To: Router hardware team
Subject: Kick-off, 1U cell-site router

Our mobile-network customers need a shallow 19-inch router for the cabinet at the foot of a cell tower. It gathers radio traffic, passes it to the core network and hands out time and frequency. The cabinets stand against walls, so nobody can reach the rear. We plan 3,000 a year.

**Ports and traffic**
- 16 SFP+ and 8 SFP28 (SFF-8432), 2 QSFP28 uplinks (SFF-8663).
- 4 RJ45, USB-A, micro-USB console, SMA satellite antenna, 4 SMB timing connections.
- Forward at least 250 Gb/s in total.

**Fit**
- EIA-310 rack, 1U: body at most 43.65 mm high, 450 mm between the uprights. Separate ears bolt to M4 threads in the sides.
- Nothing more than 340 mm behind the front face.
- At most 7 kg without optics, so that one person can mount it.

**Power and earth**
- Two -48 V feeds, each on a 10 A breaker. Either alone must run the router.
- Earth lug with two M5 screws 15.9 mm apart. Its cable may be pulled forward with 100 N.

**Environment**
- -40 to +65 °C inside a closed cabinet that keeps rain out.
- Air goes in at the front and out at the rear, at most 15 K warmer, also with any one cooling device failed and every port filled.
- Vent holes at most 5 mm across, for safety.

**Service**
- All cables connect at the front. Power supplies and optics are exchanged from there while the router runs.
- A gloved thumb releases a supply with at most 30 N.
- A latched QSFP28 module withstands a forward pull of 125 N.

**Cost**
- Factory cost at most EUR 1,900 without optics, and at most EUR 150,000 for tooling.

Processes and suppliers are open. Please come back with a layout, the reasons for it, and a verdict on each target above.

## Design

**What the cabinet dictates**

Front width is the scarce resource. Power, earth, 26 optical ports and all the small jacks share one face, 1U high. Heat comes next. I hold the router to 250 W, which is 5.2 A at 48 V and inside one 10 A breaker. At 65 °C, carrying 250 W away at 15 K rise takes 250 / (1.04 × 1007 × 15) = 0.016 m³/s, or 16 l/s.

The mechanical loads are local: 100 N on the earth lug, 125 N on an uplink module, and a thumb on the supply latch.

**Fitting 26 optics beside two supplies**

In a single row, 24 SFP ports at 14.25 mm pitch take 342 mm. With 39 mm of QSFP cages and two 54.5 mm supplies that makes 490 mm, and the rack offers 450. So the SFP ports stand two high, in blocks of eight and four columns. The lower modules lie upside down, so both rows latch into the 7 mm band between them.

The supplies sit side by side at the left, each in a full-height bay. The panel to their right is 300 mm wide. Cages, RJ45 pairs, console and antenna jacks use 263 mm of it. The USB socket and four timing jacks would need another 35.5 mm with their bodies touching, which leaves about 2 mm for all the gaps. They hang under the main board instead, which stands 10 mm above the case's underside.

**Two hot chips in 340 mm of depth**

A 300 Gb/s switch chip of 45 W covers the traffic target. A bought processor module of 35 W programs it. Placed one behind the other, cages (61), module (125), switch heat sink (80), converters (15), fan board (20), fans (28), rear wall and screw heads (4.5) add up to 333.5 mm. That leaves 6.5 mm for all the gaps. Turning the module saves 30 mm, but the second chip would still breathe warmed air. Side by side, neither chip breathes the other's warm air and the body is 300 mm deep.

**Moving 16 l/s through a 1U box**

Without fans, the case's skin of roughly 0.33 m² at 10 W/m²K would run 76 K above ambient. Fans at the front would take 200 of the panel's 300 mm. Five 40 × 28 mm fans therefore stand at the rear and pull. Forty millimetres is a standard size that fits the 41.5 mm between floor and cover.

With one fan stopped and every port filled I estimate 16 l/s, which 300 W would warm by about 18 K. That sets the limit of 250 W. Switch chip, processor module, drive and five fans take 45 + 35 + 3 + 5 × 11 = 138 W. Optics get 24 × 1.5 + 2 × 5 = 46 W, and I allow 15 W for clocks, memory, RJ45 and USB. The board's converters lose about 12 W. That makes 211 W at 12 V, for which supplies of 90% efficiency draw 211 / 0.9 = 234 W. The processor keeps any module that asks for more than 1.5 W, or 5 W in an uplink, in its low-power mode. Hungrier modules, such as 10 Gb/s copper ones, therefore won't run.

Air enters through 2.6 mm honeycomb cells and through the cages. Foam dams above and below the board steer it through the heat sinks, and a film baffle keeps the supplies' exhaust apart. The rear grille has hexagons 4.3 mm across flats, which is 4.97 mm across corners and just inside the safety limit.

Both heat sinks are sawn from 6063 extrusion, with 17 fins each. Spring-loaded shoulder screws press them on their chips. The switch chip's 0.5 mm pad costs 45 × 0.0005 / (6 × 0.0375²) = 2.7 K.

**Power that plugs in and locks**

Each bought supply gives 400 W at 12 V, so one can run the router alone. It slides between bay walls with 0.3 mm play on each side, and its card edge enters a socket on an arm of the main board. Hollows pressed into the cover leave it 0.6 mm to rise; the flat sheet would leave 1.5 mm.

A leaf of 0.8 mm spring stainless on the supply carries a catch that enters a window in the bay wall by about 1.2 mm. A ramp presses it aside on the way in, and a square face holds it. The thumb acts about 48 mm ahead of the leaf's root. For 4.2 mm of travel the leaf needs 3 × 193,000 × 0.64 × 4.2 / 48³ = 14 N, plus a little preload.

**An earth lug on thin sheet**

The lug's M5 screws need more thread than 1 mm sheet has. They go into a 7 mm steel block behind the front post. Two M3 screws fix the block to the first bay wall, which is riveted to the floor. They share 100 N at about 10 MPa in shear.

**Sheet metal sized by weight and tooling**

Pan, cover, front panel and rear wall are 1 mm galvanised steel. Another half millimetre on 0.33 m² would add 1.3 kg and take the estimated 6.15 kg past the 7 kg limit. The bay walls are 1.5 mm, because five of the cover's M3 screws thread straight into them and need three turns.

The tooling aim settles the process. At 3,000 sets a year the case parts are laser-cut, folded and powder-coated, with earth and gasket faces masked to bare zinc. They need one bend radius and reliefs, and only the cover needs a press tool, for its hollows. The pan's sides step in by 1 mm so that the cover's skirts finish flush at 440 mm.

**Cages and light**

The cages are 0.25 mm nickel silver, which is springy and conducts. Dividers and separators, at 30,000 and 36,000 a year, earn progressive dies, and the hoods are made the same way. The two cage floors are laser-cut. Lugs in slots tie the SFP cages' parts together, and press-fit pins hold the cages in the board.

A QSFP module's 125 N passes through six pins, each 0.9 × 0.25 mm at the neck: 93 MPa in shear. Before that it pushes endwise on two latch tongues of 3.5 × 0.25 mm, which may buckle. Conductive foam closes the gap between cages and panel. Moulded polycarbonate pipes bring light from the board to arrows between the SFP ports and to holes above the uplinks.

**Bought parts**

Fans, connectors, chips, processor module, drive, clinch hardware, rivets and screws are catalogue parts. The supplies are bought too, but their maker must leave a seat for the latch.

**Building it from the floor up**

Earth pad, nuts and standoffs go into the pan first. The bay walls are riveted in, the first with its earth block, and then the insulating film and label tag are laid. The main board is soldered and its cages pressed in on the bench. It is screwed down and receives the processor, drive and heat sinks. The front panel comes on from the front with its gasket. Fan board, baffle and the rear wall with its fans follow, then the cover. The supplies slide in last.

**Check against the brief**

- Ports: met, all counts.
- Traffic: met, 300 Gb/s. The ports add up to 560 Gb/s, so they cannot all run full at once.
- Rack: width met, 440 mm. Height not shown: 43.5 mm as drawn, with flush screws and rivets, leaves only 0.15 mm. Two coats of about 0.07 mm and folding errors of 0.3 mm (ISO 2768-m) can make it 43.94 mm, so the case must be drawn 0.3 mm lower, then measured on the first cases. M4 nuts for the ears are in the sides.
- Depth: met, 303.5 mm over the fan screws. Supply handles stand 24.5 mm in front.
- Mass: met by estimate, 6.15 kg; to be weighed.
- Feeds: met, 5.2 A at 48 V, and one 400 W supply carries the load.
- Earth lug: met, two M5 threads 15.9 mm apart. Its pull is to be tested. The screws are lightly loaded, but the block sits beside the wall and also twists it.
- Temperature range: to be tested. I estimate both chips under 100 °C at 65 °C ambient with one fan stopped. Bought parts must still be specified for -40 °C, and the fans for air of 80 °C.
- Air rise: not shown, and close at the 250 W limit. With one fan stopped and every port filled, 16 l/s carries away 0.016 × 1.04 × 1007 × 15 = 251 W at 15 K. The 234 W added up above give 14 K. The flow is a guess, to be worked out from the fans' curve and the case's resistance, then measured. The baffle cuts the supplies off from these fans, so they need their own, which aren't specified yet.
- Vent holes: met, but barely, at 4.97 mm as drawn; paint narrows them slightly. Cut 0.1 mm too wide they would reach 5.08 mm, so the drawing must cap them at 4.33 mm across flats.
- Front service: met for cables, supplies and optics. A supply's feed must be switched off and unscrewed first.
- Thumb force: about 15 N calculated; to be tested.
- QSFP pull: not shown. The tongues' buckling load must be worked out, then the pull is to be tested.
- Cost and tooling: not costed. Laser-cut case parts and bought supplies serve them, but both sums need quotes before release.

I accept two more weaknesses. Changing a fan or board means unbolting the router and opening it on a bench. Nothing seals against water, so the cabinet must. A third stays open: the cages have no inner earthing fingers or kick-out springs yet. Both must be added, and an emissions test must show that the contact is enough.

design.py (build123d, millimetres) builds the pieces and their assembly, and ends with product, the parts list, where each made piece names the folder of its shop programs. Its other words: bodies: what moves as one, the first standing still; joins: how the copies of a body hold; joints: a tree, each at 0 in the pose drawn; after: joints that move first; holds_by: the pair that keeps a setting, or hand, or load; stops: copies that meet at the end of a range; cables: drawn only; order: each copy with the way it comes from, and how far; show: about six seconds of the product at work; comes_out: pulls right out; bends: pressed aside as the other moves; limbs: a latch, tab or flap that bends as part of its piece; yearly: how many are made in a year; spec: the ratings, loads, sizes and flows of such a product; tools: tool points with their payload; tolerances: datums, sizes and fits that matter, by piece. Part 1 of 2:

FILE: design.py
"""1U cell-site router: 16 SFP+, 8 SFP28, 2 QSFP28, timing jacks and two -48 V supplies at the front."""
from math import cos, radians, sin, tan

from build123d import *


# Case: x from the middle, y from the front face, z from the underside
WIDTH, DEPTH, HEIGHT = 440, 300, 43.5  # EIA-310, 1U
T, R = 1, 0.8  # sheet, inside radius
SIDE, FOLD, SEAM = WIDTH / 2, T + R, 0.2
JOGGLE = T / tan(radians(12))
SKIRT_Z = 21.5
PANEL_X, PANEL_Y, LAP_Y = -80.3, 11.5, 21.5
LAP_SCREWS = [(84 + 55 * i, 16.5) for i in range(-2, 3)]
EAR_Y, EAR_Z = (21.5, 41.5, 162, 182, 286), (6.6, 36.4)
SIDE_RIVETS = [(278, 9), (294.5, 9)]
HOLLOW_W, HOLLOW_Y, HOLLOW_DEPTH = 43, (18, 218), 0.9
EARTH_X, EARTH_Z, EARTH_T = -213.5, (14.6, 30.5), 0.5  # two-hole lug, 5/8 inch apart
EARTH_MID, EARTH_HOLE = sum(EARTH_Z) / 2, 5.5
BLOCK_W, BLOCK_T, BLOCK_H, BLOCK_SCREW_Z = 11, 7, 34, (EARTH_MID - 13.5, EARTH_MID + 13.5)  # behind the earth pad
CLINCH = {3: (4.2, 6.3, 1.5), 4: (5.4, 7.9, 2)}  # shank, body, height
CLEAR, SUNK_HEAD = 3.4, 4.6  # M3
RIVET_D, RIVET_HOLE, RIVET_CLEAR, RIVET_HEAD = 2.4, 2.5, 2.7, 3.7
VENT, VENT_PITCH, VENT_INSET = 2.6, 3.6, 4.3
VENT_ROW = VENT_PITCH * sin(radians(60))
GRILLE, GRILLE_PITCH = 4.3, 5.3
INSULATOR_T, BAFFLE_T, BAFFLE_TONGUE, FOAM_T, FOAM_SQUEEZED = 0.5, 0.8, 16, 2.3, 1.6

# Supplies and bays: sizes on a supply run from its lower left front corner
SUPPLY_W, SUPPLY_H = 54.5, 40
SUPPLY_L = 220
BAY_PITCH, BAY_PLAY = 62.5, 0.3
BAY_X = [-205 + BAY_PITCH * i for i in range(3)]
SUPPLY_X = BAY_X[:2]
WALL_X = [x - BAY_PLAY for x in BAY_X]
WALL_T, WALL_R, WALL_W, WALL_HOLE = 1.5, 1.2, BAY_PITCH - SUPPLY_W - 2 * BAY_PLAY, -4.6
WALL_SCREW_Y, WALL_RIVET_Y = (24, 200), (50, 115, 210)
WALL_SCREWS = [(x + WALL_HOLE, y) for y, walls in zip(WALL_SCREW_Y, (WALL_X, WALL_X[1:])) for x in walls]
WALL_RIVETS = [(x + WALL_HOLE, y) for x in WALL_X for y in WALL_RIVET_Y]
TERMINAL_X, TERMINAL_Z, TERMINAL_PITCH, TERMINAL_W, TERMINAL_OUT = 42, 21.5, 9.5, 15, 10
HANDLE_X, HANDLE_Z, HANDLE_OUT, HANDLE_D = 23, (5, 36.8), 22, 5
CARD_W, CARD_Z, CARD_OUT = 44, 16.5, 11
LEAF_T, LEAF_X, LEAF_Z, LEAF_H, LEAF_ROOT, LEAF_SWING = 0.8, 5, 31, 16, 40, 5
LEAF_SCREW_Y, LEAF_PRELOAD, CATCH_Y, CATCH_Z, CATCH_OUT, CATCH_PLAY = (44, 52), 0.3, (9, 23), 19.4, 1.8, 0.8
TAB_X, TAB_Z, TAB_W, TAB_H, TAB_Y = 8.8, 35, 10, 5.4, (-15, -1.5)

# Ports
BOARD_Z, BOARD_T = 10, 3.2
DECK = BOARD_Z + BOARD_T
FOIL, MOUTH_Y, WINDOW_PLAY = 0.25, -1.2, 0.4
SFP_W, SFP_H, SFP_BAND, SFP_FACE, SFP_STOP, SFP_L = 14, 8.95, 7, 38.5, 48.8, 61.8  # SFF-8432
SFP_PITCH, SFP_TOP = SFP_W + FOIL, 2 * (SFP_H + FOIL) + SFP_BAND
SFP_MID = SFP_TOP / 2
SFP_WINDOW, SFP_SET = (2.35, 5.25), 0.7  # SFF-8432: the latch's window behind the mouth, and how far its tongue stands into the port
CAGES = {8: 22.8, 4: 112}  # columns: x
SFP_X = [x + SFP_PITCH * (i - (n - 1) / 2) for n, x in CAGES.items() for i in range(n)]
DIVIDER_X = [x + SFP_PITCH * (i - n / 2) for n, x in CAGES.items() for i in range(1, n)]
PLATE_L, PIN_Y, PIN_HOLE, PIN_W, PIN_L, SLOT_PLAY = 36, (10, 28, 52), 1, 1.2, 2.5, 0.2
LUG_W, ROOF_LUG_Y, FLOOR_LUG_Y, PLATE_LUG_Y = 3, (6, 33, 46), (18, 33), {-1: (5, 16, 26), 1: (10, 21, 31)}
QSFP_W, QSFP_H, QSFP_L, QSFP_CATCH, QSFP_FACE, QSFP_STOP = 18.65, 8.8, 57, 18.4, 46, 48.2  # SFF-8663
QSFP_TIP, QSFP_LIP = 52.6, 1.3  # SFF-8661: room for the module's tip, and for the lip under its card
STOP_W, STOP_H = 12, 1.3  # tab under the roof of a QSFP cage
QSFP_X = (-67.1, -47.5)
QSFP_PIN_Y = {-1: PIN_Y, 1: (14, 32, 46)}  # staggered between neighbours
BACKING_W, BACKING_H, BACKING_Y = 10, 1.2, T + FOAM_SQUEEZED + FOIL / 2 - MOUTH_Y
PIPE, ARROW_PITCH, LAMP_PITCH, LAMP_Z, LED_Y = 2.2, 3.7, 4, 25.9, 60
STATUS_X, STATUS_Z, STATUS_PITCH, STATUS_SIZE = -16, 9.2, 6, (3.5, 1.4)
RJ_X, RJ_W, RJ_H, RJ_L = (174.7, 194.6), 17.2, 25.6, 28
USB_X, USB_Z, USB_SIZE = 58, 6.4, (13.1, 5.7)
MICRO_X = 159.3
SMA_X, SMA_Z, SMA_D = 149, 19.3, 6.35  # 1/4-36 UNS
SMB_X, SMB_Z = [90.6 + 14.1 * i for i in range(4)], 6.4
BUTTONS = [(17, 8.2), (30, 9.2)]
TAG_X, TAG_Z, TAG_W, TAG_T, TAG_TRAVEL = -55, 2.1, 31, 0.8, 30
TAG_POSTS, TAG_POST_H = [(TAG_X, 30), (TAG_X, 45)], 4

# Inside
BOARD_X, BOARD_Y = (-208, -79, 214), (1.4, T + FOAM_SQUEEZED, SUPPLY_L + 2, 247)
BUS_X, BUS_Y = -50, 268  # far corner of the arm behind the supplies
BOARD_HOLE = 3.5  # roomy: the closer holes round the switch chip locate the main board
BOARD_SCREWS = [(-73, 82), (8, 82), (81, 82), (148, 82), (160, 30), (209, 33), (209, 130),
                (209, 242), (60, 242), (-60, 262), (-146.5, 243), (-203, 243)]
CHIP_AT, CHIP, CHIP_H, PAD_T = (90, 150), 37.5, 3, 0.5
MEMORY_AT = [(CHIP_AT[0] - 36, CHIP_AT[1] + 20 * i) for i in (-1, 0, 1)]
CONVERTERS = [(x, 212) for x in (52, 78, 104, 153)]
MODULE_AT, MODULE_SIZE, MODULE_T, STACK = (-25, 168), (95, 125), 2, 5  # COM Express basic
MODULE_TOP = DECK + STACK + MODULE_T
MODULE_HOLES = [(i * (MODULE_SIZE[0] / 2 - 4), j * (MODULE_SIZE[1] / 2 - 4)) for i in (-1, 1) for j in (-1, 1)]
MODULE_HOLES += [(4 - MODULE_SIZE[0] / 2, MODULE_SIZE[1] / 2 - 80)]
MODULE_SCREWS = [(MODULE_AT[0] + x, MODULE_AT[1] + y) for x, y in MODULE_HOLES]
MODULE_SOCKET_AT = (MODULE_AT[0] - 35.5, MODULE_AT[1] + 17)
DRIVE_AT, DRIVE_L, DRIVE_Z = (194, 225), 80, 2.5  # M.2 2280, from its card edge
DRIVE_SCREW = (DRIVE_AT[0], DRIVE_AT[1] - DRIVE_L)
SINK_BASE, FINS, FIN_PITCH, FIN_ROOT, FIN_TIP, SINK_HOLE = 4, 19, 5.5, 1.8, 1.2, 4.5
SWITCH_SINK, CPU_SINK = (8, 80, 24), (4, 70, 17)  # pitches from the middle to the screws, length, height
DAM_Y, DAM_T = 172, 8
SHOULDER_D, SHOULDER_L = 4, 16
SPRING_D, SPRING_WIRE, SPRING_L = 6.2, 0.7, SHOULDER_L - CHIP_H - PAD_T - SINK_BASE
FAN, FAN_L, FAN_HOLES, FAN_PITCH, FAN_Z = 40, 28, 32, 52, HEIGHT / 2
FAN_X = [-35 + FAN_PITCH * i for i in range(5)]
FAN_SCREWS = [(x + i * FAN_HOLES / 2, FAN_Z + j * FAN_HOLES / 2) for x in FAN_X for i in (-1, 1) for j in (-1, 1)]
FAN_BOARD_X, FAN_BOARD_Y, FAN_BOARD_W, FAN_BOARD_Z, FAN_BOARD_T = (-46, 214), 259, 20, 6, 1.6
FAN_BOARD_SCREWS = [(x, FAN_BOARD_Y) for x in (-41, 28, 112, 186)]
FAN_PLUG_X, FEED_X, FEED_Y = [x + FAN_PITCH / 2 for x in FAN_X], 12, 240
REAR_X, REAR_W, REAR_Z = [WALL_X[1] - WALL_W / 2] + [x - FAN_PITCH / 2 for x in FAN_X], 9, 36  # tabs that tie the rear wall to floor and cover
REAR_RIVETS = [(x, DEPTH - 7) for x in REAR_X]

CUT = Mode.SUBTRACT
ON_BASE = (Align.CENTER, Align.CENTER, Align.MIN)


def front(y=0):
    """The plane at this depth, with x and z as its axes; it faces the front."""
    return Plane.XZ.offset(-y)


def about(middle, size):
    return middle - size / 2, middle + size / 2


def row(count, pitch):
    return [pitch * (i - (count - 1) / 2) for i in range(count)]


def block(xs, ys, zs, mode=Mode.ADD):
    """A box between three pairs of limits."""
    with Locations(tuple(sum(pair) / 2 for pair in (xs, ys, zs))):
        Box(*(abs(b - a) for a, b in (xs, ys, zs)), mode=mode)


def outline(points, mode=Mode.ADD):
    """A polygon that faces up, whichever way round its corners are given."""
    area = sum(a[0] * b[1] - a[1] * b[0] for a, b in zip(points, points[1:] + points[:1]))
    return Polygon(*(points if area > 0 else points[::-1]), align=None, mode=mode)


def both_sides(points):
    """A right half and its mirror image as one run of points."""
    return points + [(-x, y) for x, y in reversed(points)]


def folded(middle_line, t=T, r=R):
    """The section of folded sheet about its middle line."""
    points = [Vector(p) for p in middle_line]
    runs = [(b - a).normalized() for a, b in zip(points, points[1:])]
    corners = list(zip(points, runs[:1] + runs, runs + runs[-1:]))
    left, right = ([p + (a + b).rotate(Axis.Z, turn) * (t / 2 / (1 + a.dot(b))) for p, a, b in corners] for turn in (90, -90))
    with BuildSketch() as section:
        outline([(p.X, p.Y) for p in right + left[::-1]])
        for (_, a, b), *pair in list(zip(corners, left, right))[1:-1]:
            for corner, radius in zip(pair, (r, r + t) if a.cross(b).Z > 0 else (r + t, r)):
                fillet(section.vertices().sort_by_distance(corner)[0], radius)
    return section.sketch


def hex_prism(across, length, bore=0, rotation=30):
    with BuildPart() as prism:
        with BuildSketch():
            RegularPolygon(across / 2, 6, major_radius=False, rotation=rotation)
        extrude(amount=length)
        if bore:
            Hole(bore / 2)
    return prism.part


def honeycomb(places, y, across, rotation=30):
    """Hexagonal holes at (x, z) in the sheet whose back lies at y."""
    cell = hex_prism(across, 2 * T, rotation=rotation)
    with Locations(front(y + T / 2)), Locations(*places):
        add(cell, mode=CUT)


def countersinks(places, hole=CLEAR, head=SUNK_HEAD, depth=T):
    with Locations(*places):
        CounterSinkHole(hole / 2, head / 2, depth, 90)


def on_top(places, z):
    return [Pos(x, y, z) for x, y in places]


def underneath(places):
    return [Pos(x, y, 0) * Rot(180, 0, 0) for x, y in places]


def on_sides(places, x, facing=1):
    """Places (y, z) on the left and then the right side, facing out (1) or in (-1)."""
    return [Pos(side * x, y, z) * Rot(0, 90 * side * facing, 0) for side in (-1, 1) for y, z in places]


def on_rear(y, facing=1):
    return [Pos(x, y, REAR_Z) * Rot(-90 * facing, 0, 0) for x in REAR_X]


def block_screws(x):
    return [Pos(x, T + BLOCK_T / 2, z) * Rot(0, 90, 0) for z in BLOCK_SCREW_Z]


def earth_holes(y):
    return [front(y).location * Pos(EARTH_X, z) for z in EARTH_Z]


def rear_tabs(middle_line, ys, zs):
    """Folded tabs, each in a relief between these limits."""
    section = folded(middle_line)
    for x in REAR_X:
        block(about(x, REAR_W + 2 * T), ys, zs, CUT)
        extrude(Plane.YZ.offset(x) * section, REAR_W / 2, both=True)


def sink_holes(sink, at=(0, 0)):
    lane, length, _ = sink
    return [(at[0] + i * lane * FIN_PITCH, at[1] + j * (length / 2 - 8)) for i in (-1, 1) for j in (-1, 1)]


SINK_SCREWS = sink_holes(SWITCH_SINK, CHIP_AT)
STANDOFFS = BOARD_SCREWS + MODULE_SCREWS + SINK_SCREWS
CAGE_PINS = ([(x, MOUTH_Y + y) for x in DIVIDER_X + [w for n, x in CAGES.items() for w in about(x, n * SFP_PITCH)] for y in PIN_Y]
             + [(x + side * (QSFP_W + FOIL) / 2, MOUTH_Y + y) for x in QSFP_X for side, ys in QSFP_PIN_Y.items() for y in ys])


# ---- Case

def make_base_pan():
    wall, step = SIDE - T / 2, SKIRT_Z - SEAM
    with BuildPart() as pan:
        with BuildSketch(front(DEPTH)):
            add(folded(both_sides([(wall - T, HEIGHT - FOLD), (wall - T, step), (wall, step - JOGGLE), (wall, T / 2)])))
        extrude(amount=DEPTH - FOLD)
        block((PANEL_X - SEAM, SIDE), (0, PANEL_Y + SEAM), (0, HEIGHT), CUT)
        for left, right in [(FOLD - SIDE, WALL_X[0]), (WALL_X[1] - WALL_W, WALL_X[1]), (WALL_X[2] - WALL_W, PANEL_X - SEAM)]:
            with BuildSketch(Plane.YZ.offset(left)):  # posts beside the bays
                add(folded([(T / 2, HEIGHT - T - SEAM), (T / 2, T / 2), (PANEL_Y, T / 2)]))
            extrude(amount=right - left)
        with Locations(*earth_holes(0)):
            Hole(EARTH_HOLE / 2, T)
        with Locations(*on_sides([(y, z) for y in EAR_Y for z in EAR_Z], SIDE)):
            Hole(CLINCH[4][0] / 2, 2 * T)
        with Locations(*STANDOFFS, *FAN_BOARD_SCREWS, *TAG_POSTS):
            Hole(CLINCH[3][0] / 2, T)
        countersinks(underneath(LAP_SCREWS))
        countersinks(underneath(WALL_RIVETS + REAR_RIVETS) + on_sides(SIDE_RIVETS, SIDE), RIVET_HOLE, RIVET_HEAD)
    return pan.part


def hollows(drop, grow):
    """The room above the cover's two hollows, on a face that lies drop below the top."""
    with BuildPart() as room:
        with BuildSketch(Plane.XY.offset(HEIGHT - drop)):
            with Locations(*[(x + SUPPLY_W / 2, sum(HOLLOW_Y) / 2) for x in SUPPLY_X]):
                RectangleRounded(HOLLOW_W + 2 * grow, HOLLOW_Y[1] - HOLLOW_Y[0] + 2 * grow, 4 + grow)
        extrude(amount=-HOLLOW_DEPTH, taper=55)
    return room.part


def cover_channel():
    with BuildPart() as channel:
        with BuildSketch(front(DEPTH)):
            add(folded(both_sides([(SIDE - T / 2, SKIRT_Z), (SIDE - T / 2, HEIGHT - T / 2)])))
        extrude(amount=DEPTH)
    return channel.part


def folded_cover():
    with BuildPart() as cover:
        add(cover_channel())
        block((PANEL_X - SEAM, SIDE), (0, PANEL_Y + SEAM), (0, HEIGHT), CUT)
        rear_tabs([(DEPTH - 3, HEIGHT - T / 2), (DEPTH + T / 2, HEIGHT - T / 2), (DEPTH + T / 2, REAR_Z - REAR_W / 2)], (DEPTH - FOLD, DEPTH), (0, HEIGHT))
        with Locations(*on_sides([(y, EAR_Z[1]) for y in EAR_Y], SIDE)):
            Hole(CLINCH[4][0] / 2, T)
    return cover.part


def embossed(sheet):
    """Two hollows keep the supplies from lifting."""
    with BuildPart() as cover:
        add(sheet)
        add(hollows(T, 0.3))
        add(hollows(0, 0), mode=CUT)
        for drop, radius in ((0, 2 * T), (T, T), (HOLLOW_DEPTH, T), (HOLLOW_DEPTH + T, 2 * T)):
            level = cover.edges().filter_by_position(Axis.Z, *about(HEIGHT - drop, 0.002)).filter_by(Plane.XY)
            fillet(level.filter_by_position(Axis.X, BAY_X[0], BAY_X[2]).filter_by_position(Axis.Y, HOLLOW_Y[0] - 1, HOLLOW_Y[1] + 1), radius)
    return cover.part


def make_cover():
    with BuildPart() as cover:
        add(embossed(folded_cover()))
        countersinks(on_top(LAP_SCREWS + WALL_SCREWS, HEIGHT) + on_rear(DEPTH + T))
    return cover.part


def port_windows():
    """Middle (x, z), width and height of the three blocks of cages."""
    qsfp_h = QSFP_H + 2 * FOIL
    return [((sum(QSFP_X) / 2, DECK + qsfp_h / 2), QSFP_X[1] - QSFP_X[0] + QSFP_W + 2 * FOIL, qsfp_h),
            *[((x, DECK + SFP_MID), n * SFP_PITCH + FOIL, SFP_TOP) for n, x in CAGES.items()]]


def edge_vent():
    """One honeycomb cell, wrapped round a fold that runs along x."""
    cell = both_sides([(VENT / 2, -T), (VENT / 2, FOLD)])
    cell.insert(2, (0, FOLD + VENT / 2 * tan(radians(30))))
    with BuildPart() as vent:
        for plane in (Plane.XY.offset(-T), front(FOLD)):
            with BuildSketch(plane):
                outline(cell)
            extrude(amount=T + FOLD)
    return vent.part


def micro_usb_outline(grow=0):
    return both_sides([(2.7 + grow, -grow), (3.75 + grow, 1 - grow), (3.75 + grow, 2.45 + grow)])


def make_front_panel():
    def cells(start, count):
        return [start + VENT_PITCH * i for i in range(count)]

    lap = [(LAP_Y, 1.5 * T), (PANEL_Y, 1.5 * T), (PANEL_Y - JOGGLE, T / 2), (T / 2, T / 2)]
    half, first = VENT_PITCH / 2, -68.4
    top = cells(first, 77)
    fields = [(0, top[0] - half, 8), (1, top[0] - VENT_PITCH, 9), (2, top[0] - half, 8),  # row, first cell, cells
              (0, top[60] - half, 5), (1, top[60], 4), (2, top[60] - half, 5), (3, top[60], 4)]
    upright = cells(8.4, 9)
    vent = edge_vent()
    with BuildPart() as panel:
        with BuildSketch(Plane.YZ.offset(PANEL_X)):
            add(folded(lap + [(y, HEIGHT - z) for y, z in reversed(lap)]))
        extrude(amount=SIDE - FOLD - PANEL_X)
        with BuildSketch(Plane.XY.offset(FOLD)):
            add(folded([(SIDE - 5, T / 2), (SIDE - T / 2, T / 2), (SIDE - T / 2, PANEL_Y)]))
        extrude(amount=HEIGHT - 2 * FOLD)
        block((SIDE - T, SIDE), (FOLD + T, PANEL_Y), (0, HEIGHT))
        block((SIDE - 2.5 * T, SIDE - FOLD), (PANEL_Y - T / 2, LAP_Y), (HEIGHT / 2, HEIGHT), CUT)  # the upper lap clears the pan's side
        with BuildSketch(front(T)):
            for at, w, h in port_windows() + [((x, DECK + RJ_H / 2), RJ_W, RJ_H) for x in RJ_X] + [((USB_X, USB_Z), *USB_SIZE)]:
                with Locations(at):
                    Rectangle(w + 2 * WINDOW_PLAY, h + 2 * WINDOW_PLAY)
            with Locations((MICRO_X, DECK)):
                outline(micro_usb_outline(WINDOW_PLAY))
            for places, d in [([(SMA_X, SMA_Z)], 7.2), ([(x, SMB_Z) for x in SMB_X], 5.2), (BUTTONS, 2)]:
                with Locations(*places):
                    Circle(d / 2)
            with Locations(*[(x + dx, LAMP_Z) for x in QSFP_X for dx in row(4, LAMP_PITCH)]):
                Circle(1.25)
            with Locations(*[(STATUS_X + dx, STATUS_Z) for dx in row(5, STATUS_PITCH)]):
                Rectangle(*STATUS_SIZE)
            with Locations((TAG_X, TAG_Z + TAG_T / 2)):  # slot and finger notch of the label tag
                Rectangle(TAG_W + 0.6, 2 * (TAG_Z - FOLD) + TAG_T)
                Circle(4.5)
        extrude(amount=T, mode=CUT)
        block(about(TAG_X, 9), (0, 5), (0, TAG_Z), CUT)
        with Locations(*LAP_SCREWS):
            Hole(CLINCH[3][0] / 2, HEIGHT)
        with Locations(*[Pos(x, 0, HEIGHT) * Rot(0, 180, 0) for x in top],
                       *[Pos(x, 0, 0) for x in cells(-31, 23) + cells(73.4, 3) + cells(142.8, 18)],
                       *[Pos(SIDE, 0, z) * Rot(0, -90, 0) for z in upright]):
            add(vent, mode=CUT)
        honeycomb([(x, HEIGHT - VENT_INSET - VENT_ROW * j) for j, start, n in fields for x in cells(start, n)], T, VENT)
        honeycomb([(SIDE - VENT_INSET - VENT_ROW, z) for z in upright] + [(SIDE - VENT_INSET, z + half) for z in upright[:-1]], T, VENT, 0)
    return panel.part

def make_fan_carrier():
    def cell(i, j):
        return GRILLE_PITCH * (i + j % 2 / 2), GRILLE_PITCH * sin(radians(60)) * j

    guard = [cell(i, j) for i in range(-4, 4) for j in range(-3, 4) if Vector(cell(i, j)).length < FAN_HOLES / 2]
    exhaust = [cell(i, j) for j in range(-2, 4) for i in range(-4, 5 - j % 2)]
    wall, sheet = SIDE - 1.5 * T - SEAM, (DEPTH - T, DEPTH)
    with BuildPart() as carrier:
        with BuildSketch(Plane.XY.offset(FOLD)):
            add(folded(both_sides([(wall, SIDE_RIVETS[0][0] - 5), (wall, DEPTH - T / 2)])))
        extrude(amount=14.5)  # the flanges end under the pan's joggles
        block(about(0, WIDTH - 2 * (T + SEAM + FOLD)), sheet, (T, HEIGHT - T - SEAM))
        rear_tabs([(DEPTH - T / 2, 6), (DEPTH - T / 2, 1.5 * T), (DEPTH - 11, 1.5 * T)], sheet, (0, 2 * T + FOLD))
        for x in REAR_X:  # room for the folds of the cover's tabs
            block(about(x, REAR_W + 2 * T), sheet, (HEIGHT - FOLD - 0.5, HEIGHT), CUT)
        block(about(WALL_X[2] + BAFFLE_T / 2, 2 * BAFFLE_T), sheet, about(FAN_Z, BAFFLE_TONGUE + 1), CUT)
        with Locations(front(DEPTH)), Locations(*FAN_SCREWS):
            Hole(2.3, T)
        with Locations(*on_rear(DEPTH)):
            Hole(CLINCH[3][0] / 2, T)
        with Locations(*on_sides(SIDE_RIVETS, wall), *on_top(REAR_RIVETS, 2 * T)):
            Hole(RIVET_CLEAR / 2, T)
        with Locations(*on_sides([(EAR_Y[-1], EAR_Z[0])], wall)):
            Hole(CLINCH[4][0] / 2, T)
        honeycomb([(x + u, FAN_Z + v) for x in FAN_X for u, v in guard]
                  + [(x + SUPPLY_W / 2 + u, FAN_Z + v) for x in SUPPLY_X for u, v in exhaust], DEPTH, GRILLE)
    return carrier.part


def make_bay_wall():
    low, high = T + WALL_T / 2, HEIGHT - T - WALL_T / 2
    with BuildPart() as wall:
        with BuildSketch(front(SUPPLY_L)):
            add(folded([(-WALL_W, low), (-WALL_T / 2, low), (-WALL_T / 2, high), (-WALL_W, high)], WALL_T, WALL_R))
        extrude(amount=SUPPLY_L - T - SEAM)  # it backs the post in front of it
        block((-WALL_W, 0), (0, FOLD + 0.5), (0, T + WALL_T + WALL_R + 1), CUT)
        countersinks(block_screws(0), depth=WALL_T)
        block((-WALL_T, 0), (CATCH_Y[0] - CATCH_PLAY, CATCH_Y[1] + 1), about(T + CATCH_Z, 3), CUT)  # seat of the latch
        with Locations(*[(WALL_HOLE, y, high) for y in WALL_SCREW_Y]):
            Hole(1.5, WALL_T)  # M3, three threads: no tool draws a collar inside this channel
        with Locations(*[(WALL_HOLE, y, low) for y in WALL_RIVET_Y]):
            Hole(RIVET_CLEAR / 2, WALL_T)
    return wall.part


def make_earth_pad():
    with BuildPart() as pad:
        with BuildSketch(front()):
            with Locations((0, 23.8)):
                RectangleRounded(10.5, 29.5, 0.5)
            with Locations(*[(0, z) for z in EARTH_Z]):
                Circle(EARTH_HOLE / 2, mode=CUT)
        extrude(amount=EARTH_T)
    return pad.part


def make_earth_block():
    """It takes the lug's two M5 screws, and leads the cable's pull past the thin post into the first bay wall."""
    side = WALL_X[0] - WALL_T
    with BuildPart() as bar:
        block((side - BLOCK_W, side), (T, T + BLOCK_T), about(EARTH_MID, BLOCK_H))
        with Locations(*earth_holes(T)):
            Hole(2.5, BLOCK_T)
        with Locations(*block_screws(side)):
            CounterBoreHole(1.25, 1.5, 6, BLOCK_W)  # M3
    return bar.part


def make_label_tag():
    first, last = TAG_POSTS[0][1], TAG_POSTS[1][1] + TAG_TRAVEL
    post = CLINCH[3][0]
    with BuildPart() as tag:
        with BuildSketch():
            RectangleRounded(TAG_W, last + 8, 2, align=(Align.CENTER, Align.MIN))
            with Locations((0, (first + last) / 2)):  # its ends stop on the posts
                SlotOverall(last - first + post, post + 0.5, rotation=90, mode=CUT)
            with Locations((0, first + 1.3)):  # two bumps on springy webs keep it shut
                with GridLocations(post + 1.4, 0, 2, 1):
                    Circle(1)
                with GridLocations(post + 5.3, 0, 2, 1):
                    SlotOverall(24, 1.6, rotation=90, mode=CUT)
        extrude(amount=TAG_T)
    return tag.part


def make_insulator():
    with BuildPart() as film:
        block(BOARD_X[1:], (LAP_Y + 4, BOARD_Y[-1] + 2), (0, INSULATOR_T))
        with Locations(*[p for p in STANDOFFS + TAG_POSTS if p[1] > LAP_Y + 4]):
            Hole(2.75)
    return film.part


def make_baffle():
    start, end, top = SUPPLY_L - 20, DEPTH - T - SEAM, HEIGHT - T - SEAM
    with BuildPart() as film:
        block((0, BAFFLE_T), (start, end), (T, top))
        block((0, BAFFLE_T), (end, DEPTH + T), about(FAN_Z, BAFFLE_TONGUE))
        block((0, BAFFLE_T), (start, BUS_Y + 1), (BOARD_Z - 0.5, DECK + 0.5), CUT)
    return film.part


def make_air_dam():
    """With the floor dam it sends the air through the heat sinks; neither touches the board."""
    left = CHIP_AT[0] + FINS * FIN_PITCH / 2 - 1
    with BuildPart() as foam:
        block((left, SIDE - 2 * T - 0.5), about(0, DAM_T), (DECK + 0.5, HEIGHT - T))
        block(about(DRIVE_AT[0], 26), about(0, DAM_T), (DECK, DECK + 6), CUT)
    return foam.part


def make_floor_dam():
    with BuildPart() as foam:
        block((BOARD_X[1], SIDE - T - 0.5), about(0, 10), (0, DAM_T))
    return foam.part


def make_port_gasket():
    with BuildPart() as gasket:
        with BuildSketch(front()):
            for wider, higher, mode in ((3.7, 4.4, Mode.ADD), (-1.3, -0.4, CUT)):  # cages squeeze the uprights; their tabs and the board, the bars
                for at, w, h in port_windows():
                    with Locations(at):
                        RectangleRounded(w + wider, h + higher, 0.5, mode=mode)
        extrude(amount=-FOAM_T)
    return gasket.part


def make_bay_gasket():
    with BuildPart() as gasket:
        block((0, SUPPLY_W), (0.5, 8.5), (-FOAM_T, 0))
    return gasket.part


# ---- Supplies

def make_supply():
    seat = LEAF_X + LEAF_T
    stop = seat + (LEAF_ROOT - 2) * tan(radians(LEAF_SWING))
    pocket_z, pocket_end = (CATCH_Z - 1.4, SUPPLY_H - 0.6), LEAF_ROOT + 36
    columns = [(1, 7), (0, 7), (1, 7), (0, 7), (1, 7), (0, 8), (3, 6), (4, 6)]  # lowest hole in half pitches, holes
    with BuildPart() as case:
        block((0, SUPPLY_W), (0, SUPPLY_L), (0, SUPPLY_H))
        fillet(case.edges().filter_by(Axis.Y), 0.6)
        block((T, SUPPLY_W - T), (T, SUPPLY_L - T), (T, SUPPLY_H - T), CUT)
        block((T, SUPPLY_W - T), (30, SUPPLY_L - T), (T, CARD_Z))  # its works
        block((T, stop + T), (T, pocket_end + T), (pocket_z[0] - T, SUPPLY_H - T))
        block((0, seat), (T, pocket_end), pocket_z, CUT)  # seat of the latch
        block((0, stop), (T, LEAF_ROOT), pocket_z, CUT)
        block((0, TAB_X + TAB_W / 2 + SEAM), (T, 18), (TAB_Z - TAB_H / 2 - SEAM, pocket_z[1]), CUT)
        block(about(TAB_X, TAB_W + 2 * SEAM), (0, T), (TAB_Z - TAB_H / 2 - SEAM, pocket_z[1]), CUT)
        for z in about(TAB_Z, TAB_H + 2 * SEAM + 1.5):  # the leaf presses on two lugs
            block((0, LEAF_X + LEAF_PRELOAD), (T, CATCH_Y[0] - 0.5), about(z, 1.5))
        with Locations(*[Pos(seat, y, LEAF_Z + 0.5) * Rot(0, -90, 0) for y in LEAF_SCREW_Y]):
            Hole(1.5, 5)
        with BuildSketch(front(T)):
            with Locations(*[(3.7 + 2.9 * i, 4.8 + 3.8 * (low / 2 + j)) for i, (low, n) in enumerate(columns) for j in range(n)]):
                Circle(1.4)
            with Locations((SUPPLY_W - 2, 3.4), (SUPPLY_W - 2, 14)):  # slits of the case's clasp
                Rectangle(1.6, 0.6)
        extrude(amount=T, mode=CUT)
        block((T, SUPPLY_W - T), (0, 0.5), (T, T + 0.3), CUT)  # seam of the face
        with BuildSketch(front(SUPPLY_L)):
            with Locations((SUPPLY_W / 2, 30)), GridLocations(5.5, 5.5, 9, 3):
                Rectangle(4.5, 4.5)
        extrude(amount=T, mode=CUT)
        block(about(SUPPLY_W / 2, CARD_W), (SUPPLY_L, SUPPLY_L + CARD_OUT), about(CARD_Z, 1.6))
    return case.part


def make_supply_handle():
    low, high = HANDLE_Z
    with BuildPart() as handle:
        with BuildLine(Plane.YZ):
            FilletPolyline((0, low), (-HANDLE_OUT, low), (-HANDLE_OUT, high), (0, high), radius=6.5)
        with BuildSketch(front()):
            with Locations((0, low)):
                Circle(HANDLE_D / 2)
        sweep()
        block(about(0, 6), (-7, -3), about(low + 0.5, 7))  # buckle of the cord strap
    return handle.part


def make_supply_lamp():
    with BuildPart() as lamp:
        with BuildSketch(front()):
            Circle(2)
        extrude(amount=1)
        fillet(lamp.edges().sort_by(Axis.Y)[0], 0.7)
    return lamp.part


def make_terminal_block():
    with BuildPart() as body:
        block(about(0, TERMINAL_W), (-4.5, 0), about(0, 3 * TERMINAL_PITCH))
        for z in row(4, TERMINAL_PITCH):
            block(about(0, TERMINAL_W), (-TERMINAL_OUT, 0), about(z, 1.5))
    return body.part


def make_terminal_screw():
    with BuildPart() as screw:
        Box(10, 7.4, 1.2, align=ON_BASE)
        Cylinder(3.3, 4, align=ON_BASE)
        fillet(screw.edges().sort_by(Axis.Z)[-1], 1.2)
        cross_recess(4, 4)
    return screw.part


def make_terminal_guard():
    with BuildPart() as guard:
        block(about(0, TERMINAL_W), (-TERMINAL_OUT - 0.8, -TERMINAL_OUT), about(0, 3 * TERMINAL_PITCH + 1.5))
    return guard.part


def make_latch_leaf():
    low, high = about(LEAF_Z, LEAF_H)
    under, over = about(TAB_Z, 3.2)
    tip, end = TAB_Y[0] + 4, LEAF_SCREW_Y[1] + 4
    with BuildPart() as leaf:
        with BuildSketch(Plane.YZ.offset(LEAF_X)):
            outline([(tip, under), (2, under), (2, low + 1), (CATCH_Y[0], low + 1), (CATCH_Y[0], low), (CATCH_Y[1], low), (CATCH_Y[1], low + 1),
                     (end, low + 1), (end, high), (2, high), (2, over), (tip, over)])
            with Locations(*[(y, LEAF_Z + 0.5) for y in LEAF_SCREW_Y]):
                Circle(CLEAR / 2, mode=CUT)
            with Locations((tip + 3, under), (tip + 3, over)):  # notches key the tab
                Rectangle(2, 1, mode=CUT)
        extrude(amount=LEAF_T)
        with BuildSketch(front(CATCH_Y[1])):
            add(folded([(LEAF_X + LEAF_T / 2, LEAF_Z), (LEAF_X + LEAF_T / 2, CATCH_Z), (-CATCH_OUT, CATCH_Z)], LEAF_T, 4 * LEAF_T))
        extrude(amount=CATCH_Y[1] - CATCH_Y[0])
        with BuildSketch():  # the catch's ramp
            outline([(-CATCH_OUT, CATCH_Y[0] + 1.5), (0.5, CATCH_Y[1]), (-CATCH_OUT, CATCH_Y[1])])
        extrude(amount=SUPPLY_H, mode=CUT)
    return leaf.part


def tab_core():
    with BuildPart() as core:
        with BuildSketch(front(TAB_Y[1])):
            with Locations((TAB_X + 1, TAB_Z)):
                RectangleRounded(4.8, 2.2, 0.6)
        extrude(amount=TAB_Y[1] - TAB_Y[0] - 2, taper=1)
    return core.part


def tab_body():
    with BuildPart() as tab:
        with BuildSketch(front(TAB_Y[1])):
            with Locations((TAB_X, TAB_Z)):
                RectangleRounded(TAB_W, TAB_H, 1.6)
        extrude(amount=TAB_Y[1] - TAB_Y[0], taper=1)
        fillet(tab.faces().sort_by(Axis.Y)[0].edges(), 1.2)
    return tab.part


def make_latch_tab():
    with BuildPart() as tab:
        add(tab_body())
        add([tab_core(), make_latch_leaf()], mode=CUT)
    return tab.part


def make_supply_socket():
    mouth, z = BOARD_Y[2], T + CARD_Z + BAY_PLAY / 2 - DECK  # the supply can rise to meet it, but not sink
    with BuildPart() as socket:
        block(about(0, CARD_W + 6), (mouth, mouth + 15), (0, 2 * z))
        block(about(0, CARD_W + 0.8), (mouth, SUPPLY_L + CARD_OUT), about(z, 2), CUT)
        chamfer(socket.faces().sort_by(Axis.Y)[0].inner_wires()[0].edges(), 1)
    return socket.part


# ---- Cages: from the middle of the mouth, standing on the board

def cage_pins(x, ys=PIN_Y):
    """Press-fit pins, whose eyes close in the board's holes."""
    with BuildSketch(Plane.YZ.offset(x), mode=Mode.PRIVATE) as pins:
        with Locations(*[(y, -PIN_L / 2) for y in ys]):
            outline(both_sides([(0.25, -PIN_L / 2), (PIN_W / 2, -0.2), (PIN_W / 2, 0.2), (0.45, 0.9), (0.45, PIN_L / 2 + 2 * FOIL)]))
            SlotOverall(1.4, 0.5, rotation=90, mode=CUT)
    extrude(pins.sketch, FOIL / 2, both=True)


def cage_back(length, top):
    """The section of the flap that closes a cage."""
    return folded([(length - 3, top - FOIL / 2), (length - FOIL / 2, top - FOIL / 2), (length - FOIL / 2, 0.5)], FOIL, FOIL)


def gasket_tabs(xs, top):
    """They stand up from a cage's roof and squeeze the gasket against the panel."""
    section = folded([(BACKING_Y - 1, top - FOIL / 2), (BACKING_Y, top - FOIL / 2), (BACKING_Y, top + BACKING_H)], FOIL, FOIL)
    for x in xs:
        block(about(x, BACKING_W + 1.2), (BACKING_Y - 1, BACKING_Y + BACKING_H + 0.7), (top - FOIL, top), CUT)
        extrude(Plane.YZ.offset(x) * section, BACKING_W / 2, both=True)


def make_cage_hood(columns):
    wall, slot = columns * SFP_PITCH / 2, FOIL + SLOT_PLAY
    with BuildPart() as hood:
        with BuildSketch(front()):
            add(folded(both_sides([(wall, 0), (wall, SFP_TOP - FOIL / 2)]), FOIL, FOIL))
        extrude(amount=2 * FOIL - SFP_L)
        with BuildSketch(Plane.YZ):
            add(cage_back(SFP_L, SFP_TOP))
        extrude(amount=wall - 1.5 * FOIL, both=True)
        gasket_tabs(row(columns, SFP_PITCH), SFP_TOP)
        for side in (-1, 1):
            cage_pins(side * wall)
            for y in FLOOR_LUG_Y:
                block(about(side * wall, FOIL), about(y, LUG_W + SLOT_PLAY), (0, FOIL), CUT)
            for y in PLATE_LUG_Y[side]:
                for z in about(SFP_MID, SFP_BAND - FOIL):
                    block(about(side * wall, FOIL), about(y, LUG_W + SLOT_PLAY), about(z, slot), CUT)
        with Locations(*[(x, y, SFP_TOP) for x in row(columns - 1, SFP_PITCH) for y in ROOF_LUG_Y]):
            Box(slot, LUG_W + SLOT_PLAY, 1, mode=CUT)
        with Locations(*[Pos(x, y, SFP_TOP) for x in row(2 * columns, SFP_PITCH / 2) for y in (28, 36, 44)],  # air holes
                       *[front(SFP_L).location * Pos(x, SFP_MID + z) for x in row(2 * columns, SFP_PITCH / 2) for z in row(3, 7)]):
            Hole(1.5, FOIL)
    return hood.part


def make_cage_floor(columns):
    width = columns * SFP_PITCH
    with BuildPart() as floor:
        block(about(0, width - FOIL), (0, PLATE_L), (0, FOIL))
        for y in FLOOR_LUG_Y:
            block(about(0, width + 3 * FOIL), about(y, LUG_W), (0, FOIL))
        with Locations(*[(x, y) for x in row(columns - 1, SFP_PITCH) for y in PIN_Y[:2]]):
            Box(FOIL + SLOT_PLAY, PIN_W + SLOT_PLAY, 1, mode=CUT)
    return floor.part


def make_cage_divider():
    sheet = about(0, FOIL)
    with BuildPart() as divider:
        block(sheet, (0, SFP_L - 1), (FOIL, SFP_TOP - FOIL))
        cage_pins(0)
        for y in ROOF_LUG_Y:
            block(sheet, about(y, LUG_W), (SFP_MID, SFP_TOP))
        for y in PLATE_LUG_Y[-1] + PLATE_LUG_Y[1]:
            for z in about(SFP_MID, SFP_BAND - FOIL):
                block(sheet, about(y, LUG_W + SLOT_PLAY), about(z, FOIL + SLOT_PLAY), CUT)
    return divider.part


def make_cage_separator():
    """The band between two ports: its plates carry the tongues that latch the modules' posts."""
    plate, tongue, root, knee, lip = (SFP_BAND - FOIL) / 2, 4.8, 17, 1.75, 1.2
    crest = plate + SFP_SET
    with BuildPart() as separator:
        with BuildSketch(Plane.YZ):
            add(folded([(FOIL / 2, 0), (FOIL / 2, plate), (PLATE_L, plate)], FOIL, FOIL))
        extrude(amount=SFP_W / 2, both=True)
        block(about(0, tongue + 1), (0, root), (plate - 1.2, SFP_BAND), CUT)
        with BuildSketch(Plane.YZ):
            add(folded([(root, plate), (root - 1, plate), (knee, crest), (knee - lip * cos(radians(45)), crest - lip * sin(radians(45)))], FOIL, FOIL))
        extrude(amount=tongue / 2, both=True)
        block(about(0, 2.9), SFP_WINDOW, (0, SFP_BAND), CUT)
        for side in (-1, 1):  # lugs pass the wall into the neighbour's notches
            for y in PLATE_LUG_Y[side]:
                block(about(side * SFP_W / 2, 0.8), about(y, LUG_W), about(plate, FOIL))
                block(about(-side * SFP_W / 2, 1), about(y, LUG_W + 0.4), about(plate, FOIL), CUT)
        mirror(about=Plane.XY)
        with BuildSketch(front(FOIL)):
            for way in (-1, 1):
                with Locations((-way * ARROW_PITCH / 2, 0)):
                    outline([(-1, -way), (1, -way), (0, way)])
        extrude(amount=FOIL, mode=CUT)
    return separator.part


def make_qsfp_cage():
    wall, top, tongue, root = (QSFP_W + FOIL) / 2, QSFP_H + 2 * FOIL, 3.5, QSFP_CATCH - 12
    with BuildPart() as cage:
        with BuildSketch(front()):
            add(folded([(wall, 0), (wall, top - FOIL / 2), (-wall, top - FOIL / 2), (-wall, FOIL / 2), (wall - FOIL, FOIL / 2)], FOIL, FOIL))
        extrude(amount=2 * FOIL - QSFP_L)
        block((-wall - 1, wall - FOIL), (PLATE_L, QSFP_L), (0, 2 * FOIL), CUT)  # room for the connector
        with BuildSketch(Plane.YZ):
            add(cage_back(QSFP_L, top))
        extrude(amount=wall - 1.5 * FOIL, both=True)
        gasket_tabs([0], top)
        for y in PIN_Y[:2]:  # the left pins part the floor
            block((-wall - 1, wall - FOIL), about(y, PIN_W + 1), (0, 2 * FOIL), CUT)
        for side in (-1, 1):
            cage_pins(side * wall, QSFP_PIN_Y[side])
            block(about(side * wall, 1), (root, QSFP_CATCH + 0.5), about(top / 2, tongue + 1), CUT)  # latch tongues
            with BuildSketch(Plane.XY.offset(top / 2)):
                add(folded([(side * wall, root - 1), (side * wall, root + 1), (side * (wall - 11 * tan(radians(4))), QSFP_CATCH)], FOIL, FOIL))
            extrude(amount=tongue / 2, both=True)
        block(about(0, STOP_W + 1.2), (QSFP_STOP - STOP_H - 0.7, QSFP_STOP + 1), (top - FOIL, top), CUT)  # the module's stop
        with BuildSketch(Plane.YZ):
            add(folded([(QSFP_STOP + 1, top - FOIL / 2), (QSFP_STOP + FOIL / 2, top - FOIL / 2), (QSFP_STOP + FOIL / 2, top - STOP_H)], FOIL, FOIL))
        extrude(amount=STOP_W / 2, both=True)
        with Locations((0, 32, top)), GridLocations(5, 6, 3, 4):
            Hole(1.5, FOIL)
    return cage.part


def make_sfp_connector():
    with BuildPart() as body:
        block(about(0, 11), (SFP_STOP, LED_Y - 4), (0, SFP_MID + 8.9))
        block(about(0, 11), (SFP_FACE, SFP_STOP), about(SFP_MID, 17.8))
        for z in about(SFP_MID, SFP_BAND + 5.5):
            block(about(0, 9.4), (SFP_FACE, SFP_STOP - 4), about(z, 1.2), CUT)
        block(about(0, ARROW_PITCH + PIPE + SLOT_PLAY), (SFP_FACE, SFP_L), about(SFP_MID, PIPE + SLOT_PLAY), CUT)  # guides the light pipe
    return body.part


def make_qsfp_connector():
    with BuildPart() as body:
        block(about(0, 18), (QSFP_FACE, QSFP_L - 1), (0, 5.4))
        block(about(0, 16.6), (QSFP_FACE, QSFP_TIP), about(3.3, 1.2), CUT)
        block(about(0, QSFP_W), (QSFP_FACE, QSFP_TIP), (0, QSFP_LIP), CUT)
    return body.part


def light_pipes(count, pitch, start, height):
    """Bars that run back from the front to a mirror, and down to lamps on the board."""
    (low, high), (near, far) = about(height, PIPE), about(LED_Y, PIPE)
    with BuildPart() as pipes:
        with BuildSketch(*[Plane.YZ.offset(x) for x in row(count, pitch)]):
            outline([(start, low), (far, low), (far, low + 0.5), (near + 0.5, high), (start, high)])
        extrude(amount=PIPE / 2, both=True)
        with BuildSketch(Plane.XY.offset(low)):
            with Locations(*[(x, LED_Y) for x in row(count, pitch)]):
                Rectangle(PIPE, PIPE)
        extrude(amount=1.4 - low, taper=1)
        for y in (20, LED_Y - 7):
            block(about(0, (count - 1) * pitch), about(y, 3), (low, high))
    return pipes.part


def make_sfp_light_pipe():
    return light_pipes(2, ARROW_PITCH, FOIL, SFP_MID)

def make_qsfp_light_pipe():
    height, start = LAMP_Z - DECK, T + 0.5 - MOUTH_Y
    with BuildPart() as pipe:
        add(light_pipes(4, LAMP_PITCH, start, height))
        with BuildSketch(front(start)):
            with Locations(*[(x, height) for x in row(4, LAMP_PITCH)]):
                Circle(1.25 - WINDOW_PLAY)
        extrude(amount=T + 0.6)
        with BuildSketch(Plane.XY.offset(height - PIPE / 2)):  # feet on the cage's roof
            with Locations((0, 20), (0, LED_Y - 7)):
                Rectangle(3 * LAMP_PITCH, 2)
        extrude(amount=QSFP_H + 2 * FOIL + PIPE / 2 - height, taper=1)
    return pipe.part


def make_status_lens():
    with BuildPart() as lens:
        block(about(0, 5 * STATUS_PITCH + 2), (T, T + 1.2), about(0, 3))
        for x in row(5, STATUS_PITCH):
            block(about(x, STATUS_SIZE[0] - 0.4), (0, T), about(0, STATUS_SIZE[1] - 0.3))
    return lens.part


# ---- Jacks

def make_rj45_jack():
    with BuildPart() as jack:
        block(about(0, RJ_W), (0, RJ_L), about(0, RJ_H))
        with BuildSketch(front()):  # IEC 60603-7
            outline(both_sides([(5.95, 2.6), (5.95, 9.5), (3.15, 9.5), (3.15, 11), (2.05, 11), (2.05, 12.3)]))
            mirror(about=Plane.XZ)
        extrude(amount=-16, mode=CUT)
    return jack.part


def make_usb_socket():
    w, h = USB_SIZE
    with BuildPart() as socket:
        block(about(0, w), (-0.5, 14), about(0, h))
        fillet(socket.edges().filter_by(Axis.Y), 0.6)
        block(about(0, w - 2), (BOARD_Y[1], 14), (0, BOARD_Z - USB_Z))
        block(about(0, 12.5), (-0.5, 8.5), about(0, 5.1), CUT)  # USB type A, upside down
        block(about(0, 11.1), (0, 8.5), (-2, -0.2))
    return socket.part


def make_micro_usb_socket():
    with BuildPart() as socket:
        with BuildSketch(front(-0.5)):
            outline(micro_usb_outline())
        extrude(amount=-6.5)
        with BuildSketch(front(-0.5)):  # USB micro-B
            outline(micro_usb_outline(-0.3))
        extrude(amount=-3.8, mode=CUT)
        block(about(0, 5), (0.3, 4), (1.3, 1.9))
    return socket.part


def coax_jack(barrel, reach, bore, body, foot):
    """A right-angle jack about its axis; foot is the way up or down to the board."""
    with BuildPart() as jack:
        block(about(0, body), (T, T + 9.5), about(0, body))
        block(about(0, body), (BOARD_Y[1], T + 9.5), (0, foot))
        with BuildSketch(front(T)):
            Circle(barrel / 2)
        extrude(amount=T + reach)
        with Locations(front(-reach)):
            CounterBoreHole(0.45, bore / 2, 2, 4)
    return jack.part


def make_sma_jack():
    return coax_jack(SMA_D, 8.5, 4.6, 9.5, DECK - SMA_Z)


def make_smb_jack():
    return coax_jack(3.7, 4.5, 2.2, 5.6, BOARD_Z - SMB_Z)


# ---- Boards and cooling

def make_main_board():
    (bays, left, right), (nose, near, sockets, far) = BOARD_X, BOARD_Y
    with BuildPart() as board:
        with BuildSketch() as plan:
            outline([(left, near), (SMA_X - 6.5, near), (SMA_X - 5, nose), (right, nose), (right, far), (BUS_X, far),
                     (BUS_X, BUS_Y), (bays, BUS_Y), (bays, sockets), (left, sockets)])
            fillet(plan.vertices(), 0.8)
            for places, d in ((BOARD_SCREWS, BOARD_HOLE), (MODULE_SCREWS + SINK_SCREWS, 3.2), (CAGE_PINS, PIN_HOLE), ([DRIVE_SCREW], 2.2)):
                with Locations(*places):
                    Circle(d / 2, mode=CUT)
        extrude(amount=BOARD_T)
    return board.part


def make_fan_board():
    with BuildPart() as board:
        block(FAN_BOARD_X, about(FAN_BOARD_Y, FAN_BOARD_W), (0, FAN_BOARD_T))
        with Locations(*FAN_BOARD_SCREWS):
            Hole(BOARD_HOLE / 2)
    return board.part


def make_slab(width, length, height):
    with BuildPart() as slab:
        Box(width, length, height, align=ON_BASE)
    return slab.part


def make_processor_module():
    with BuildPart() as module:
        Box(*MODULE_SIZE, MODULE_T, align=ON_BASE)
        Box(CHIP, CHIP, MODULE_T + CHIP_H, align=ON_BASE)
        for y in (-48, 48):  # memory
            block(about(0, 68), about(y, 20), (0, MODULE_T + 3))
        with Locations(*on_top(sink_holes(CPU_SINK), -3)):  # threaded bushes of its back plate
            Cylinder(3, 3, align=ON_BASE)
            Hole(1.5)
        with Locations(*MODULE_HOLES):
            Hole(1.35)
    return module.part


def make_drive():
    with BuildPart() as drive:
        block(about(0, 22), (-DRIVE_L, 0), (0, 0.8))
        block(about(0, 18), (8 - DRIVE_L, -10), (0, 2.1))
        with Locations((0, -DRIVE_L)):
            Hole(1.75)
    return drive.part


def make_drive_socket():
    with BuildPart() as socket:
        block(about(0, 24), (-4, 4), (0, DRIVE_Z + 1.7))
        block(about(0, 22.1), (-4, 0), (DRIVE_Z, DRIVE_Z + 0.8), CUT)
    return socket.part


def sink_section(sink):
    """Corners of the extrusion; two fins are left out as lanes for the screws."""
    lane, _, height = sink
    fin = [(-FIN_ROOT / 2, SINK_BASE), (-FIN_TIP / 2, height), (FIN_TIP / 2, height), (FIN_ROOT / 2, SINK_BASE)]
    comb = [(x + u, z) for x in row(FINS, FIN_PITCH) if abs(x) != lane * FIN_PITCH for u, z in fin]
    return [(comb[0][0], 0), *comb, (comb[-1][0], 0)]


def make_heat_sink(sink):
    with BuildPart() as body:
        with BuildSketch(front()):
            outline(sink_section(sink))
        extrude(amount=sink[1] / 2, both=True)
        with Locations(*sink_holes(sink)):
            Hole(SINK_HOLE / 2)
    return body.part


def make_fan_frame():
    """It stands on its outlet face."""
    with BuildPart() as frame:
        with BuildSketch():
            RectangleRounded(FAN, FAN, 3)
            Circle(FAN / 2 - 1, mode=CUT)
            with GridLocations(FAN_HOLES, FAN_HOLES, 2, 2):
                Circle(1.7, mode=CUT)
        extrude(amount=FAN_L)
        Cylinder(9, 4, align=ON_BASE)
        Cylinder(3, FAN_L - 6, align=ON_BASE)
        for turn in (0, 90):
            Box(FAN - 1, 1.5, 4, rotation=(0, 0, turn), align=ON_BASE)
    return frame.part


def make_fan_rotor():
    with BuildPart() as rotor:
        with Locations((0, 0, 4.1)):
            Cylinder(9, FAN_L - 5, align=ON_BASE)
        with Locations((0, 0, 16)), PolarLocations(12, 5):
            Box(10, 1, 16, rotation=(45, 0, 0))  # blades
        Cylinder(3.05, FAN_L - 5.9, align=ON_BASE, mode=CUT)
    return rotor.part


# ---- Standard parts

def cross_recess(top, size):
    for turn in (0, 90):
        with Locations((0, 0, top)):
            Box(size, size / 4, size * 0.7, rotation=(0, 0, turn), mode=CUT)


def make_tube(outside, bore, length):
    with BuildPart() as tube:
        Cylinder(outside / 2, length, align=ON_BASE)
        Hole(bore / 2)
    return tube.part


def make_clinch_nut(d):
    shank, body, height = CLINCH[d]
    with BuildPart() as nut:
        Cylinder(body / 2, height, align=ON_BASE)
        Cylinder(shank / 2, 1.8)
        Hole(d / 2)
    return nut.part


def make_pan_screw(d, length, head, height):
    with BuildPart() as screw:
        Cylinder(head / 2, height, align=ON_BASE)
        fillet(screw.edges().sort_by(Axis.Z)[-1], height / 2)
        with Locations((0, 0, -length)):
            Cylinder(d / 2, length, align=ON_BASE)
        cross_recess(height, head / 2)
    return screw.part


def turned(profile):
    """A solid from (diameter, z) corners."""
    with BuildPart() as solid:
        with BuildSketch(Plane.XZ):
            outline([(0, profile[0][1]), *[(d / 2, z) for d, z in profile], (0, profile[-1][1])])
        revolve(axis=Axis.Z)
    return solid.part


def make_case_screw(length):
    with BuildPart() as screw:
        add(turned([(SUNK_HEAD, 0), (3, (3 - SUNK_HEAD) / 2), (3, -length)]))
        cross_recess(0, 2.4)
    return screw.part


def make_rivet(grip):
    return turned([(RIVET_HEAD, 0), (RIVET_D, (RIVET_D - RIVET_HEAD) / 2), (RIVET_D, -grip), (3.6, -grip), (3.6, -grip - 1.2)])


def make_shoulder_screw(length):
    return turned([(7, SHOULDER_L + 2), (7, SHOULDER_L), (SHOULDER_D, SHOULDER_L), (SHOULDER_D, 0), (3, 0), (3, -length)])


if __name__ == "__main__":
    forward = Rot(90, 0, 0)
    bays = [Pos(x, 0, T) for x in SUPPLY_X]
    terminals = [bay * Pos(TERMINAL_X, 0, TERMINAL_Z) for bay in bays]
    columns = [Pos(x, MOUTH_Y, DECK) for x in SFP_X]
    uplinks = [Pos(x, MOUTH_Y, DECK) for x in QSFP_X]
    fans = [Pos(x, DEPTH - T, FAN_Z) * forward for x in FAN_X]
    chips = [Pos(*CHIP_AT, DECK + CHIP_H), Pos(*MODULE_AT, MODULE_TOP + CHIP_H)]
    sink_screws = on_top(SINK_SCREWS, DECK) + on_top(sink_holes(CPU_SINK, MODULE_AT), MODULE_TOP)
    ear_nuts = (on_sides([(y, EAR_Z[0]) for y in EAR_Y[:-1]], SIDE - T, -1) + on_sides([(y, EAR_Z[1]) for y in EAR_Y], SIDE - 2 * T, -1)
                + on_sides([(EAR_Y[-1], EAR_Z[0])], SIDE - 2 * T - SEAM, -1))
    lap_nuts = on_top(LAP_SCREWS, 2 * T) + [Pos(0, 0, HEIGHT - 2 * T) * at for at in underneath(LAP_SCREWS)] + on_rear(DEPTH - T, -1)
    board_screws = on_top(BOARD_SCREWS, DECK)
    short_screws = on_top(FAN_BOARD_SCREWS, FAN_BOARD_Z + FAN_BOARD_T)
    latch_screws = [bay * Pos(LEAF_X, y, LEAF_Z + 0.5) * Rot(0, -90, 0) for bay in bays for y in LEAF_SCREW_Y]

    def copies(piece, places):
        return [place * piece for place in places]

    assembly = Compound(children=[
        Pos() * make_base_pan(),  # Base pan-1
        Pos() * make_cover(),  # Cover-1
        Pos() * make_front_panel(),  # Front panel-1
        Pos() * make_fan_carrier(),  # Fan carrier-1
        *copies(make_bay_wall(), [Pos(x, 0, 0) for x in WALL_X]),  # Bay wall
        Pos(EARTH_X, 0, 0) * make_earth_pad(),  # Earth pad-1
        Pos() * make_earth_block(),  # Earth block-1
        Pos(TAG_X, 0, TAG_Z) * make_label_tag(),  # Label tag-1
        Pos(0, 0, T) * make_insulator(),  # Insulator-1
        Pos(WALL_X[2], 0, 0) * make_baffle(),  # Baffle-1
        Pos(0, DAM_Y, 0) * make_air_dam(),  # Air dam-1
        Pos(0, DAM_Y, T + INSULATOR_T) * make_floor_dam(),  # Floor dam-1
        Pos(0, T, 0) * make_port_gasket(),  # Port gasket-1
        *copies(make_bay_gasket(), [Pos(x, 0, HEIGHT - T) for x in SUPPLY_X]),  # Bay gasket
        *copies(make_supply(), bays),  # Supply
